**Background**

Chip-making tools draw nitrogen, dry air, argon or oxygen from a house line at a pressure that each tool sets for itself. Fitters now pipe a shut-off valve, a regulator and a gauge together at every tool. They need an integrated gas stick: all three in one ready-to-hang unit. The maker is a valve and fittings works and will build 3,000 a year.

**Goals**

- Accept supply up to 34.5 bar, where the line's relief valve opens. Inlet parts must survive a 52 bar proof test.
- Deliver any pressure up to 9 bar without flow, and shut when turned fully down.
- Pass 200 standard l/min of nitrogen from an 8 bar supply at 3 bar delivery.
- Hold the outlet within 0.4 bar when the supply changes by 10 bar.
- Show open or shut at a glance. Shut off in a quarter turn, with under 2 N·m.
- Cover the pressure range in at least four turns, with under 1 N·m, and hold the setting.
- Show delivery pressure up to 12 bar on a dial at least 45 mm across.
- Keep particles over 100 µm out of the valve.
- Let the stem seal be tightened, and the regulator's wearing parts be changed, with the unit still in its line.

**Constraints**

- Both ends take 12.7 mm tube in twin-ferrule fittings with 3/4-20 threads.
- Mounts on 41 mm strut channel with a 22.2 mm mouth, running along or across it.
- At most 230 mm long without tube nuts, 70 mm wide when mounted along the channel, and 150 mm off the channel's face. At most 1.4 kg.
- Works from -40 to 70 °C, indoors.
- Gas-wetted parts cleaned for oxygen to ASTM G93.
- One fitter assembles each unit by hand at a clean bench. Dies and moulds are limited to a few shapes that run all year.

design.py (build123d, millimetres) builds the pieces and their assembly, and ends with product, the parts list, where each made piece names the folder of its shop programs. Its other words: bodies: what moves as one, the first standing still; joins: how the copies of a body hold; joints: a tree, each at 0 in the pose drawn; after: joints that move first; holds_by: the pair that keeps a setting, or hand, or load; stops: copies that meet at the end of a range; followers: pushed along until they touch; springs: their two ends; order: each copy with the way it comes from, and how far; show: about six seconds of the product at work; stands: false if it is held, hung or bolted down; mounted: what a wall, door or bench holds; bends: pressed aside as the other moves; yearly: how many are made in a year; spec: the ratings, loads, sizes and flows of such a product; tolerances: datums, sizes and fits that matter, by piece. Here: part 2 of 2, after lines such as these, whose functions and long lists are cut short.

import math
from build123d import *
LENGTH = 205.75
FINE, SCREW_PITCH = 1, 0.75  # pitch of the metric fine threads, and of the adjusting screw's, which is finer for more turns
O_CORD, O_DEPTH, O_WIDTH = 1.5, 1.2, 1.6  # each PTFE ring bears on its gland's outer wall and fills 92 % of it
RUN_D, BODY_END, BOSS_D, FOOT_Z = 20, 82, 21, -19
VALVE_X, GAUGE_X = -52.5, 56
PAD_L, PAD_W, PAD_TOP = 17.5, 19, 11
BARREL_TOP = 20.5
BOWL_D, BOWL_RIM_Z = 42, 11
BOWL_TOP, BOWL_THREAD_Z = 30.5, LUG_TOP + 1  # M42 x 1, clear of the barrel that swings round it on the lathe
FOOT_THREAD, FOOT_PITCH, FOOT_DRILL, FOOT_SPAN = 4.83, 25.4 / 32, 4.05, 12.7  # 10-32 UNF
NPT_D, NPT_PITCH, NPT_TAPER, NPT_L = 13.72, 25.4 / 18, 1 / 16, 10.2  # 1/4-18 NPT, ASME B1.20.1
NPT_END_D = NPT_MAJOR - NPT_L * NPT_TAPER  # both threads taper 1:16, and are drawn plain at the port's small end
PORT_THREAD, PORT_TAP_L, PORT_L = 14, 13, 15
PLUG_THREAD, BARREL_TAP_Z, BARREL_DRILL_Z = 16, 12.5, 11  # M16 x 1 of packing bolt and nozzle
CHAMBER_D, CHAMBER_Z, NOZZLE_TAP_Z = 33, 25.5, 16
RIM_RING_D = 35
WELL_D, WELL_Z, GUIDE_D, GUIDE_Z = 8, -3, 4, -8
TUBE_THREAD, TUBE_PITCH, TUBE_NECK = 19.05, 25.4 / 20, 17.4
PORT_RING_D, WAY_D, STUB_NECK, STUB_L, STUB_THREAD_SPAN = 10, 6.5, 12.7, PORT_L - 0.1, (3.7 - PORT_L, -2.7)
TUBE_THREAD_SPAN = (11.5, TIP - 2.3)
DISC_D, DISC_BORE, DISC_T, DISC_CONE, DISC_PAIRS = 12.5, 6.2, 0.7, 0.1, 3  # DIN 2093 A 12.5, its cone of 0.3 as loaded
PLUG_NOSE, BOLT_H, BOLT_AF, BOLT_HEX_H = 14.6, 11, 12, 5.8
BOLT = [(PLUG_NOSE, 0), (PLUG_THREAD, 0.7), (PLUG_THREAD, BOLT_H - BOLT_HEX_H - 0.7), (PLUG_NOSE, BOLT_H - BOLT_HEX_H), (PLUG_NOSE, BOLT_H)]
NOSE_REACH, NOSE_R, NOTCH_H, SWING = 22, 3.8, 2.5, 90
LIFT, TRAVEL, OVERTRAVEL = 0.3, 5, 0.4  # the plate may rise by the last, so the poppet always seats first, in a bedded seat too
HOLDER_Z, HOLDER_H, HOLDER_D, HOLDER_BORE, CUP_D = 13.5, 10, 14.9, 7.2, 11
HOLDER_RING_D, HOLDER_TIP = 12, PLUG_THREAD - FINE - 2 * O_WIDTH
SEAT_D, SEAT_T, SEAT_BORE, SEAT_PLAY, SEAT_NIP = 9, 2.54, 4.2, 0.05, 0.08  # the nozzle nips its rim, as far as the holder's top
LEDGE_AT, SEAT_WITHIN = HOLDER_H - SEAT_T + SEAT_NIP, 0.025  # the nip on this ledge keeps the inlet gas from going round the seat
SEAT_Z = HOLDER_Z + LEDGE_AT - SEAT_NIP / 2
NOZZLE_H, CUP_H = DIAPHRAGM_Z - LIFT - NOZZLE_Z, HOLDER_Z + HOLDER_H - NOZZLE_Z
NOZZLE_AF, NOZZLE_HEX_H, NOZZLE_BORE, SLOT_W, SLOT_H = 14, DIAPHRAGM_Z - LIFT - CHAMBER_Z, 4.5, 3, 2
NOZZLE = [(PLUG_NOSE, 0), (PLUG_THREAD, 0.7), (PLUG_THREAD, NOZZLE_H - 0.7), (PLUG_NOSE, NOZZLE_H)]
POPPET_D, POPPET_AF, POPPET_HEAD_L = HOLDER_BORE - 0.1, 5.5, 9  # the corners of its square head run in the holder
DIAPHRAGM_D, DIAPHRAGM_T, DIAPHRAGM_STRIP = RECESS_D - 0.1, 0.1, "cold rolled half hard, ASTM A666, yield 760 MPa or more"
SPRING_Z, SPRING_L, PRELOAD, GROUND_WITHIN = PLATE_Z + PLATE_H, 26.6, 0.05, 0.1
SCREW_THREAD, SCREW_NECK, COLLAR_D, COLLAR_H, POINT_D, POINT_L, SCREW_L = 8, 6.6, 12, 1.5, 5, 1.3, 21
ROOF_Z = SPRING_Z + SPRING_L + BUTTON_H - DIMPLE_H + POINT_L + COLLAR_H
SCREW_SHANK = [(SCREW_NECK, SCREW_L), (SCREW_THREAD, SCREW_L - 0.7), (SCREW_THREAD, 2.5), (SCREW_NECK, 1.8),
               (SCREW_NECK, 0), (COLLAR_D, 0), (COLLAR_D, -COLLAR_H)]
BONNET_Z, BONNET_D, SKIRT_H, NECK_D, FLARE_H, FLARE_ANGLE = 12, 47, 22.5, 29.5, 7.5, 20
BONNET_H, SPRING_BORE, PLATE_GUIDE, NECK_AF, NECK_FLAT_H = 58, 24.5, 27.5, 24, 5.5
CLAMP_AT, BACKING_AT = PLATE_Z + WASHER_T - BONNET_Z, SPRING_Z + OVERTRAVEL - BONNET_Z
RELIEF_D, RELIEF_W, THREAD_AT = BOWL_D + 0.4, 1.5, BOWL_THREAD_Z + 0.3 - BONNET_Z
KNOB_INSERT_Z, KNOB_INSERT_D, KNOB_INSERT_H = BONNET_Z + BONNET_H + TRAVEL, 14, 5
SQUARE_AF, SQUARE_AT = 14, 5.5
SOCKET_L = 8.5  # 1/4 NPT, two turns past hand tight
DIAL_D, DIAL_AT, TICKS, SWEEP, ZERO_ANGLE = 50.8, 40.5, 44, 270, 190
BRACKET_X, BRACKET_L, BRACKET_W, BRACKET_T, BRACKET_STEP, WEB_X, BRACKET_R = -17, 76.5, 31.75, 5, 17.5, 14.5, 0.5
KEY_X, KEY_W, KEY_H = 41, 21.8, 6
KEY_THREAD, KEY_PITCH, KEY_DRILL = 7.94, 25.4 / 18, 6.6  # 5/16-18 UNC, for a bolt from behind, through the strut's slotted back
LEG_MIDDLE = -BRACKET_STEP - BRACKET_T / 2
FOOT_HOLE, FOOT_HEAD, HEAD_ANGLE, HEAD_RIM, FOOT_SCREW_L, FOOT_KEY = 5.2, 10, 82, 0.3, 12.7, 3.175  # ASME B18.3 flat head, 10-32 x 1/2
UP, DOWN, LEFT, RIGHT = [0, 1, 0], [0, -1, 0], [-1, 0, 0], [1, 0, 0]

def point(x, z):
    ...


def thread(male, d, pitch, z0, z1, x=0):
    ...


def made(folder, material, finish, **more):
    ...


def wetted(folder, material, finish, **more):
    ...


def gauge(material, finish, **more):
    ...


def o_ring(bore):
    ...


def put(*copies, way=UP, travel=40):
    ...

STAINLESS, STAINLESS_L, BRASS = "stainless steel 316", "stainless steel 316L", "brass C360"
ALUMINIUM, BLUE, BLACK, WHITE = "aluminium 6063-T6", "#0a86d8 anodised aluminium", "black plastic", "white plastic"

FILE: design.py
OXYGEN_CLEAN = "degreased for oxygen service to ASTM G93, inspected and bagged"
TURNS = 360 * TRAVEL / SCREW_PITCH
DISC_SPRINGS = [f"Disc spring-{k + 1}" for k in range(2 * DISC_PAIRS)]
GAUGE_PARTS = ["Gauge socket-1", "Gauge case-1", "Gauge plug-1", "Gauge screw-1", "Gauge screw-2", "Gauge screw-3",
               "Gauge dial-1", "Gauge pointer-1", "Gauge cover-1"]
GAS = {"of": "nitrogen", "bar": 34.5, "in": point(2 - LENGTH / 2, 0), "out": point(LENGTH / 2 - 2, 0), "open": {"valve": SWING, "knob": -720, "poppet": -LIFT}}

product = {
    "name": "Integrated gas stick with regulator",
    "yearly": 3000,
    "pieces": {
        "Body": wetted("body", "brass CW617N", "nickel", threads=[
            thread(True, BOWL_D, FINE, BOWL_THREAD_Z, BOWL_TOP), thread(False, PLUG_THREAD, FINE, NOZZLE_TAP_Z, CHAMBER_Z),
            thread(False, PLUG_THREAD, FINE, BARREL_TAP_Z, BARREL_TOP, VALVE_X),
            thread(False, NPT_END_D, NPT_PITCH, PAD_TOP - NPT_L, PAD_TOP, GAUGE_X),
            *[{"male": False, "d": PORT_THREAD, "pitch": FINE, "from": [s * BODY_END, 0, 0], "to": [s * (BODY_END - PORT_TAP_L), 0, 0]} for s in (-1, 1)]]),
        "Connector": wetted("connector", STAINLESS, "stainless steel", threads=[
            thread(True, PORT_THREAD, FINE, *STUB_THREAD_SPAN), thread(True, TUBE_THREAD, TUBE_PITCH, *TUBE_THREAD_SPAN)]),
        "Port O-ring": o_ring(PORT_RING_D),
        "Filter": {"bought": "porous sintered mesh filter disc 8.5 x 1.5, 74 micron, oxygen clean", "material": STAINLESS_L, "finish": "stainless steel"},
        "Dowel": wetted("dowel", STAINLESS, "stainless steel"),
        "Ball stem": wetted("ball_stem", STAINLESS, "stainless steel"),
        "Packing": wetted("packing", "PTFE", WHITE),
        "Side ring": wetted("side_ring", STAINLESS, "stainless steel"),
        "Side disc": wetted("side_disc", STAINLESS, "stainless steel"),
        "Gland": made("gland", STAINLESS, "stainless steel"),
        "Bushing": made("bushing", "PTFE", WHITE),
        "Disc spring": {"bought": "disc spring DIN 2093 A 12.5 x 6.2 x 0.7", "material": "spring steel", "finish": "blackened steel"},
        "Packing bolt": made("packing_bolt", STAINLESS, "stainless steel", threads=[thread(True, PLUG_THREAD, FINE, BOLT[1][1], BOLT_H - BOLT_HEX_H)]),
        "Handle": made("handle", "ABS", BLACK),
        "Handle insert": made("handle_insert", BRASS, "brass"),
        "Set screw": {"bought": "ISO4026 M4x6", "finish": "stainless steel"},
        "Poppet spring": wetted("poppet_spring", STAINLESS, "stainless steel"),
        "Poppet": wetted("poppet", STAINLESS, "stainless steel"),
        "Holder O-ring": o_ring(HOLDER_RING_D),
        "Seat holder": wetted("seat_holder", STAINLESS, "stainless steel"),
        "Seat": wetted("seat", "PCTFE", WHITE),
        "Nozzle": wetted("nozzle", STAINLESS, "stainless steel", threads=[thread(True, PLUG_THREAD, FINE, NOZZLE[1][1], NOZZLE_H - NOZZLE_HEX_H)]),
        "Diaphragm O-ring": o_ring(RIM_RING_D),
        "Diaphragm": wetted("diaphragm", STAINLESS_L, "stainless steel", flexible=True, temper=DIAPHRAGM_STRIP),
        "Diaphragm washer": made("diaphragm_washer", STAINLESS_L, "stainless steel"),
        "Diaphragm plate": made("diaphragm_plate", "mild steel S235", "zinc steel"),
        "Range spring": made("range_spring", "spring steel", "blackened steel"),  # SWRH62B
        "Spring button": made("spring_button", "mild steel S235", "zinc steel"),
        "Bonnet": made("bonnet", STAINLESS_L, "polished stainless steel", threads=[
            thread(False, BOWL_D, FINE, THREAD_AT, CLAMP_AT - RELIEF_W), thread(False, SCREW_THREAD, SCREW_PITCH, ROOF_Z - BONNET_Z, BONNET_H)]),
        "Adjusting screw": made("adjusting_screw", BRASS, "brass", threads=[thread(True, SCREW_THREAD, SCREW_PITCH, SCREW_SHANK[2][1], SCREW_L)]),
        "Knob": made("knob", "ABS", BLACK),
        "Knob insert": made("knob_insert", BRASS, "brass", threads=[thread(False, SCREW_THREAD, SCREW_PITCH, 0, KNOB_INSERT_H)]),
        "Lock nut": {"bought": "ISO4035 M8x0.75", "material": BRASS, "finish": "brass"},
        "Knob cap": made("knob_cap", "ABS", BLACK),
        "Gauge socket": gauge(STAINLESS, "stainless steel", grams=65, threads=[thread(True, NPT_END_D, NPT_PITCH, -SOCKET_L, SQUARE_AT)]),
        "Gauge case": gauge("stainless steel 304", "polished stainless steel"),
        "Gauge plug": gauge("rubber NBR", "black rubber"),
        "Gauge screw": gauge("stainless steel 304", "stainless steel"),
        "Gauge dial": gauge("aluminium 5052-H32", "white paint"),
        "Gauge pointer": gauge("aluminium 5052-H32", "black paint"),
        "Gauge cover": gauge("PC", "clear"),
        "Bracket": made("bracket", ALUMINIUM, BLUE, threads=[
            thread(False, KEY_THREAD, KEY_PITCH, *[LEG_MIDDLE + side * (BRACKET_T / 2 + KEY_H) for side in (-1, 1)], KEY_X)]),
        "Foot screw": {"bought": "flat head socket screw 10-32 x 1/2", "material": "stainless steel 304", "finish": "stainless steel",
                       "threads": [thread(True, FOOT_THREAD, FOOT_PITCH, -3, HEAD_RIM - FOOT_SCREW_L)]},
    },
    "bodies": {
        "frame": ["Body-1"],
        "ball": ["Ball stem-1", "Handle-1", "Handle insert-1", "Set screw-1"],
        "knob": ["Adjusting screw-1", "Knob-1", "Knob insert-1", "Lock nut-1", "Knob cap-1"],
        "button": ["Spring button-1"],
        "poppet": ["Poppet-1", "Diaphragm plate-1"],  # not fastened: springs press them together through the diaphragm
        "pointer": ["Gauge pointer-1"],
    },
    "joins": [["Handle-1", "Handle insert-1", "overmould"], ["Knob-1", "Knob insert-1", "overmould"], ["Knob cap-1", "Knob-1", "snap"],
              ["Filter-1", "Body-1", "press"], ["Dowel-1", "Body-1", "press"]],
    "joints": [
        {"name": "valve", "type": "hinge", "on": "frame", "moves": "ball", "at": point(VALVE_X, 0), "axis": UP, "range": [0, SWING],
         "holds_by": ["Packing-2", "Ball stem-1"]},  # both packings and the bushing grip it
        {"name": "knob", "type": "screw", "on": "frame", "moves": "knob", "at": point(0, ROOF_Z), "axis": UP, "pitch": SCREW_PITCH,
         "range": [-TURNS, 0], "holds_by": ["Adjusting screw-1", "Bonnet-1"]},
        {"name": "button", "type": "slide", "on": "frame", "moves": "button", "at": point(0, SPRING_Z + SPRING_L), "axis": UP, "range": [-TRAVEL, 0]},
        {"name": "poppet", "type": "slide", "on": "frame", "moves": "poppet", "at": point(0, SEAT_Z), "axis": UP, "range": [-LIFT, 0],
         "after": {"knob": -720}, "holds_by": "load"},
        {"name": "pointer", "type": "hinge", "on": "frame", "moves": "pointer", "at": point(GAUGE_X, PAD_TOP + DIAL_AT), "axis": UP,
         "range": [-251, 19], "holds_by": "load"},
    ],
    "stops": [
        {"joint": "valve", "at": 0, "between": ["Handle insert-1", "Body-1"]},
        {"joint": "valve", "at": SWING, "between": ["Handle insert-1", "Body-1"]},
        {"joint": "knob", "at": 0, "between": ["Adjusting screw-1", "Bonnet-1"]},
        {"joint": "knob", "at": -TURNS, "between": ["Knob insert-1", "Bonnet-1"]},
        {"joint": "poppet", "at": 0, "between": ["Poppet-1", "Seat-1"]},
        {"joint": "poppet", "at": -LIFT, "between": ["Diaphragm plate-1", "Nozzle-1"]},  # with the diaphragm between them
    ],
    "followers": [{"joint": "button", "between": ["Spring button-1", "Adjusting screw-1"], "toward": 1}],
    "bends": [["Diaphragm-1", "Diaphragm plate-1"]],
    "springs": [
        {"copy": "Range spring-1", "from": ["poppet", point(0, SPRING_Z)], "to": ["button", point(0, SPRING_Z + SPRING_L)]},
        {"copy": "Poppet spring-1", "from": ["frame", point(0, WELL_Z)], "to": ["poppet", point(0, SEAT_Z - POPPET_HEAD_L)]},
    ],
    "order": [
        {"put": ["Body-1"]},
        {"group": "capsule", "steps": [{"put": ["Packing-1"]}, put("Ball stem-1"), put("Side ring-1", "Side ring-2", "Side disc-1", "Side disc-2"),
                                       put("Packing-2")]},
        put("Dowel-1"), put("@capsule"), put("Gland-1"), put("Bushing-1"), put("Gland-2"), *map(put, DISC_SPRINGS), put("Packing bolt-1"),
        {"group": "handle", "steps": [{"put": ["Handle insert-1"]}, put("Handle-1")]},
        put("@handle"), put("Set screw-1", way=LEFT),
        put("Filter-1", way=LEFT), put("Port O-ring-1", way=LEFT), put("Connector-1", way=LEFT),
        put("Port O-ring-2", way=RIGHT), put("Connector-2", way=RIGHT),
        put("Poppet spring-1"), put("Poppet-1"), put("Holder O-ring-1"), put("Seat holder-1"), put("Seat-1"), put("Nozzle-1"),
        put("Diaphragm O-ring-1"), put("Diaphragm-1"), put("Diaphragm washer-1"), put("Diaphragm plate-1"),
        put("Range spring-1"), put("Spring button-1"),
        {"group": "bonnet", "steps": [{"put": ["Bonnet-1"]}, put("Adjusting screw-1", way=DOWN, travel=80)]},
        put("@bonnet", travel=60), put(*GAUGE_PARTS),
        {"group": "knob", "steps": [{"put": ["Knob insert-1"]}, put("Knob-1")]},
        put("@knob"), put("Lock nut-1"), put("Knob cap-1"),
        put("Bracket-1", way=DOWN), put("Foot screw-1", "Foot screw-2", way=DOWN),
    ],
    "show": [
        {"move": {"valve": SWING}, "seconds": 1.2},
        {"move": {"knob": -TURNS, "poppet": -LIFT, "pointer": -135}, "seconds": 2.4},
        {"move": {"knob": 0, "poppet": 0, "pointer": 0}, "seconds": 1.8},
        {"move": {"valve": 0}, "seconds": 0.8},
    ],
    "tolerances": {
        "Seat": {"datums": [[HOLDER_BORE / 2, 0, SEAT_T], [(SEAT_D - SEAT_PLAY) / 2, 0, SEAT_T / 2]],
                 "features": [{"at": [HOLDER_BORE / 2, 0, 0], "place": SEAT_WITHIN}]},
        "Seat holder": {"datums": [[(SEAT_D + CUP_D) / 4, 0, HOLDER_H], [HOLDER_D / 2, 0, O_DEPTH + 1]],
                        "features": [{"at": [(HOLDER_BORE + SEAT_D) / 4, 0, LEDGE_AT], "place": SEAT_WITHIN}]},
    },
    "stands": False,
    "mounted": ["Bracket-1"],
    "spec": {
        "size": [LENGTH, None, None], "grams": 1200, "range_c": [-40, 70], "watts": 0, "meets": ["N2", "O2", "Ar", "dry air"],
        "bar": 34.5,  # up to the seat; diaphragm, gauge and outlet are rated for 10.3
        "wetted": ["Body-1", "Connector-1", "Connector-2", "Port O-ring-1", "Port O-ring-2", "Filter-1", "Dowel-1", "Ball stem-1", "Packing-1",
                   "Packing-2", "Side ring-1", "Side ring-2", "Side disc-1", "Side disc-2", "Poppet-1", "Poppet spring-1", "Seat holder-1",
                   "Holder O-ring-1", "Seat-1", "Nozzle-1", "Diaphragm-1", "Diaphragm O-ring-1", "Gauge socket-1"],
        "mates": [["Connector-1", "3/4-20"], ["Connector-2", "3/4-20"], ["Body-1", "1/4 NPT"], ["Body-1", "10-32"], ["Bracket-1", "strut channel 41"],
                  ["Bracket-1", "5/16-18"]],
        "flows": [{**GAS, "shut": {"valve": 0, "knob": -720, "poppet": -LIFT}}, {**GAS, "shut": {"valve": SWING, "poppet": 0}}],
        "loads": [{"in": "Body-1", "bar": 34.5}, {"in": "Connector-1", "bar": 34.5}, {"joint": "valve", "newton_metres": 2},
                  {"joint": "knob", "newton_metres": 1.5}],
    },
}
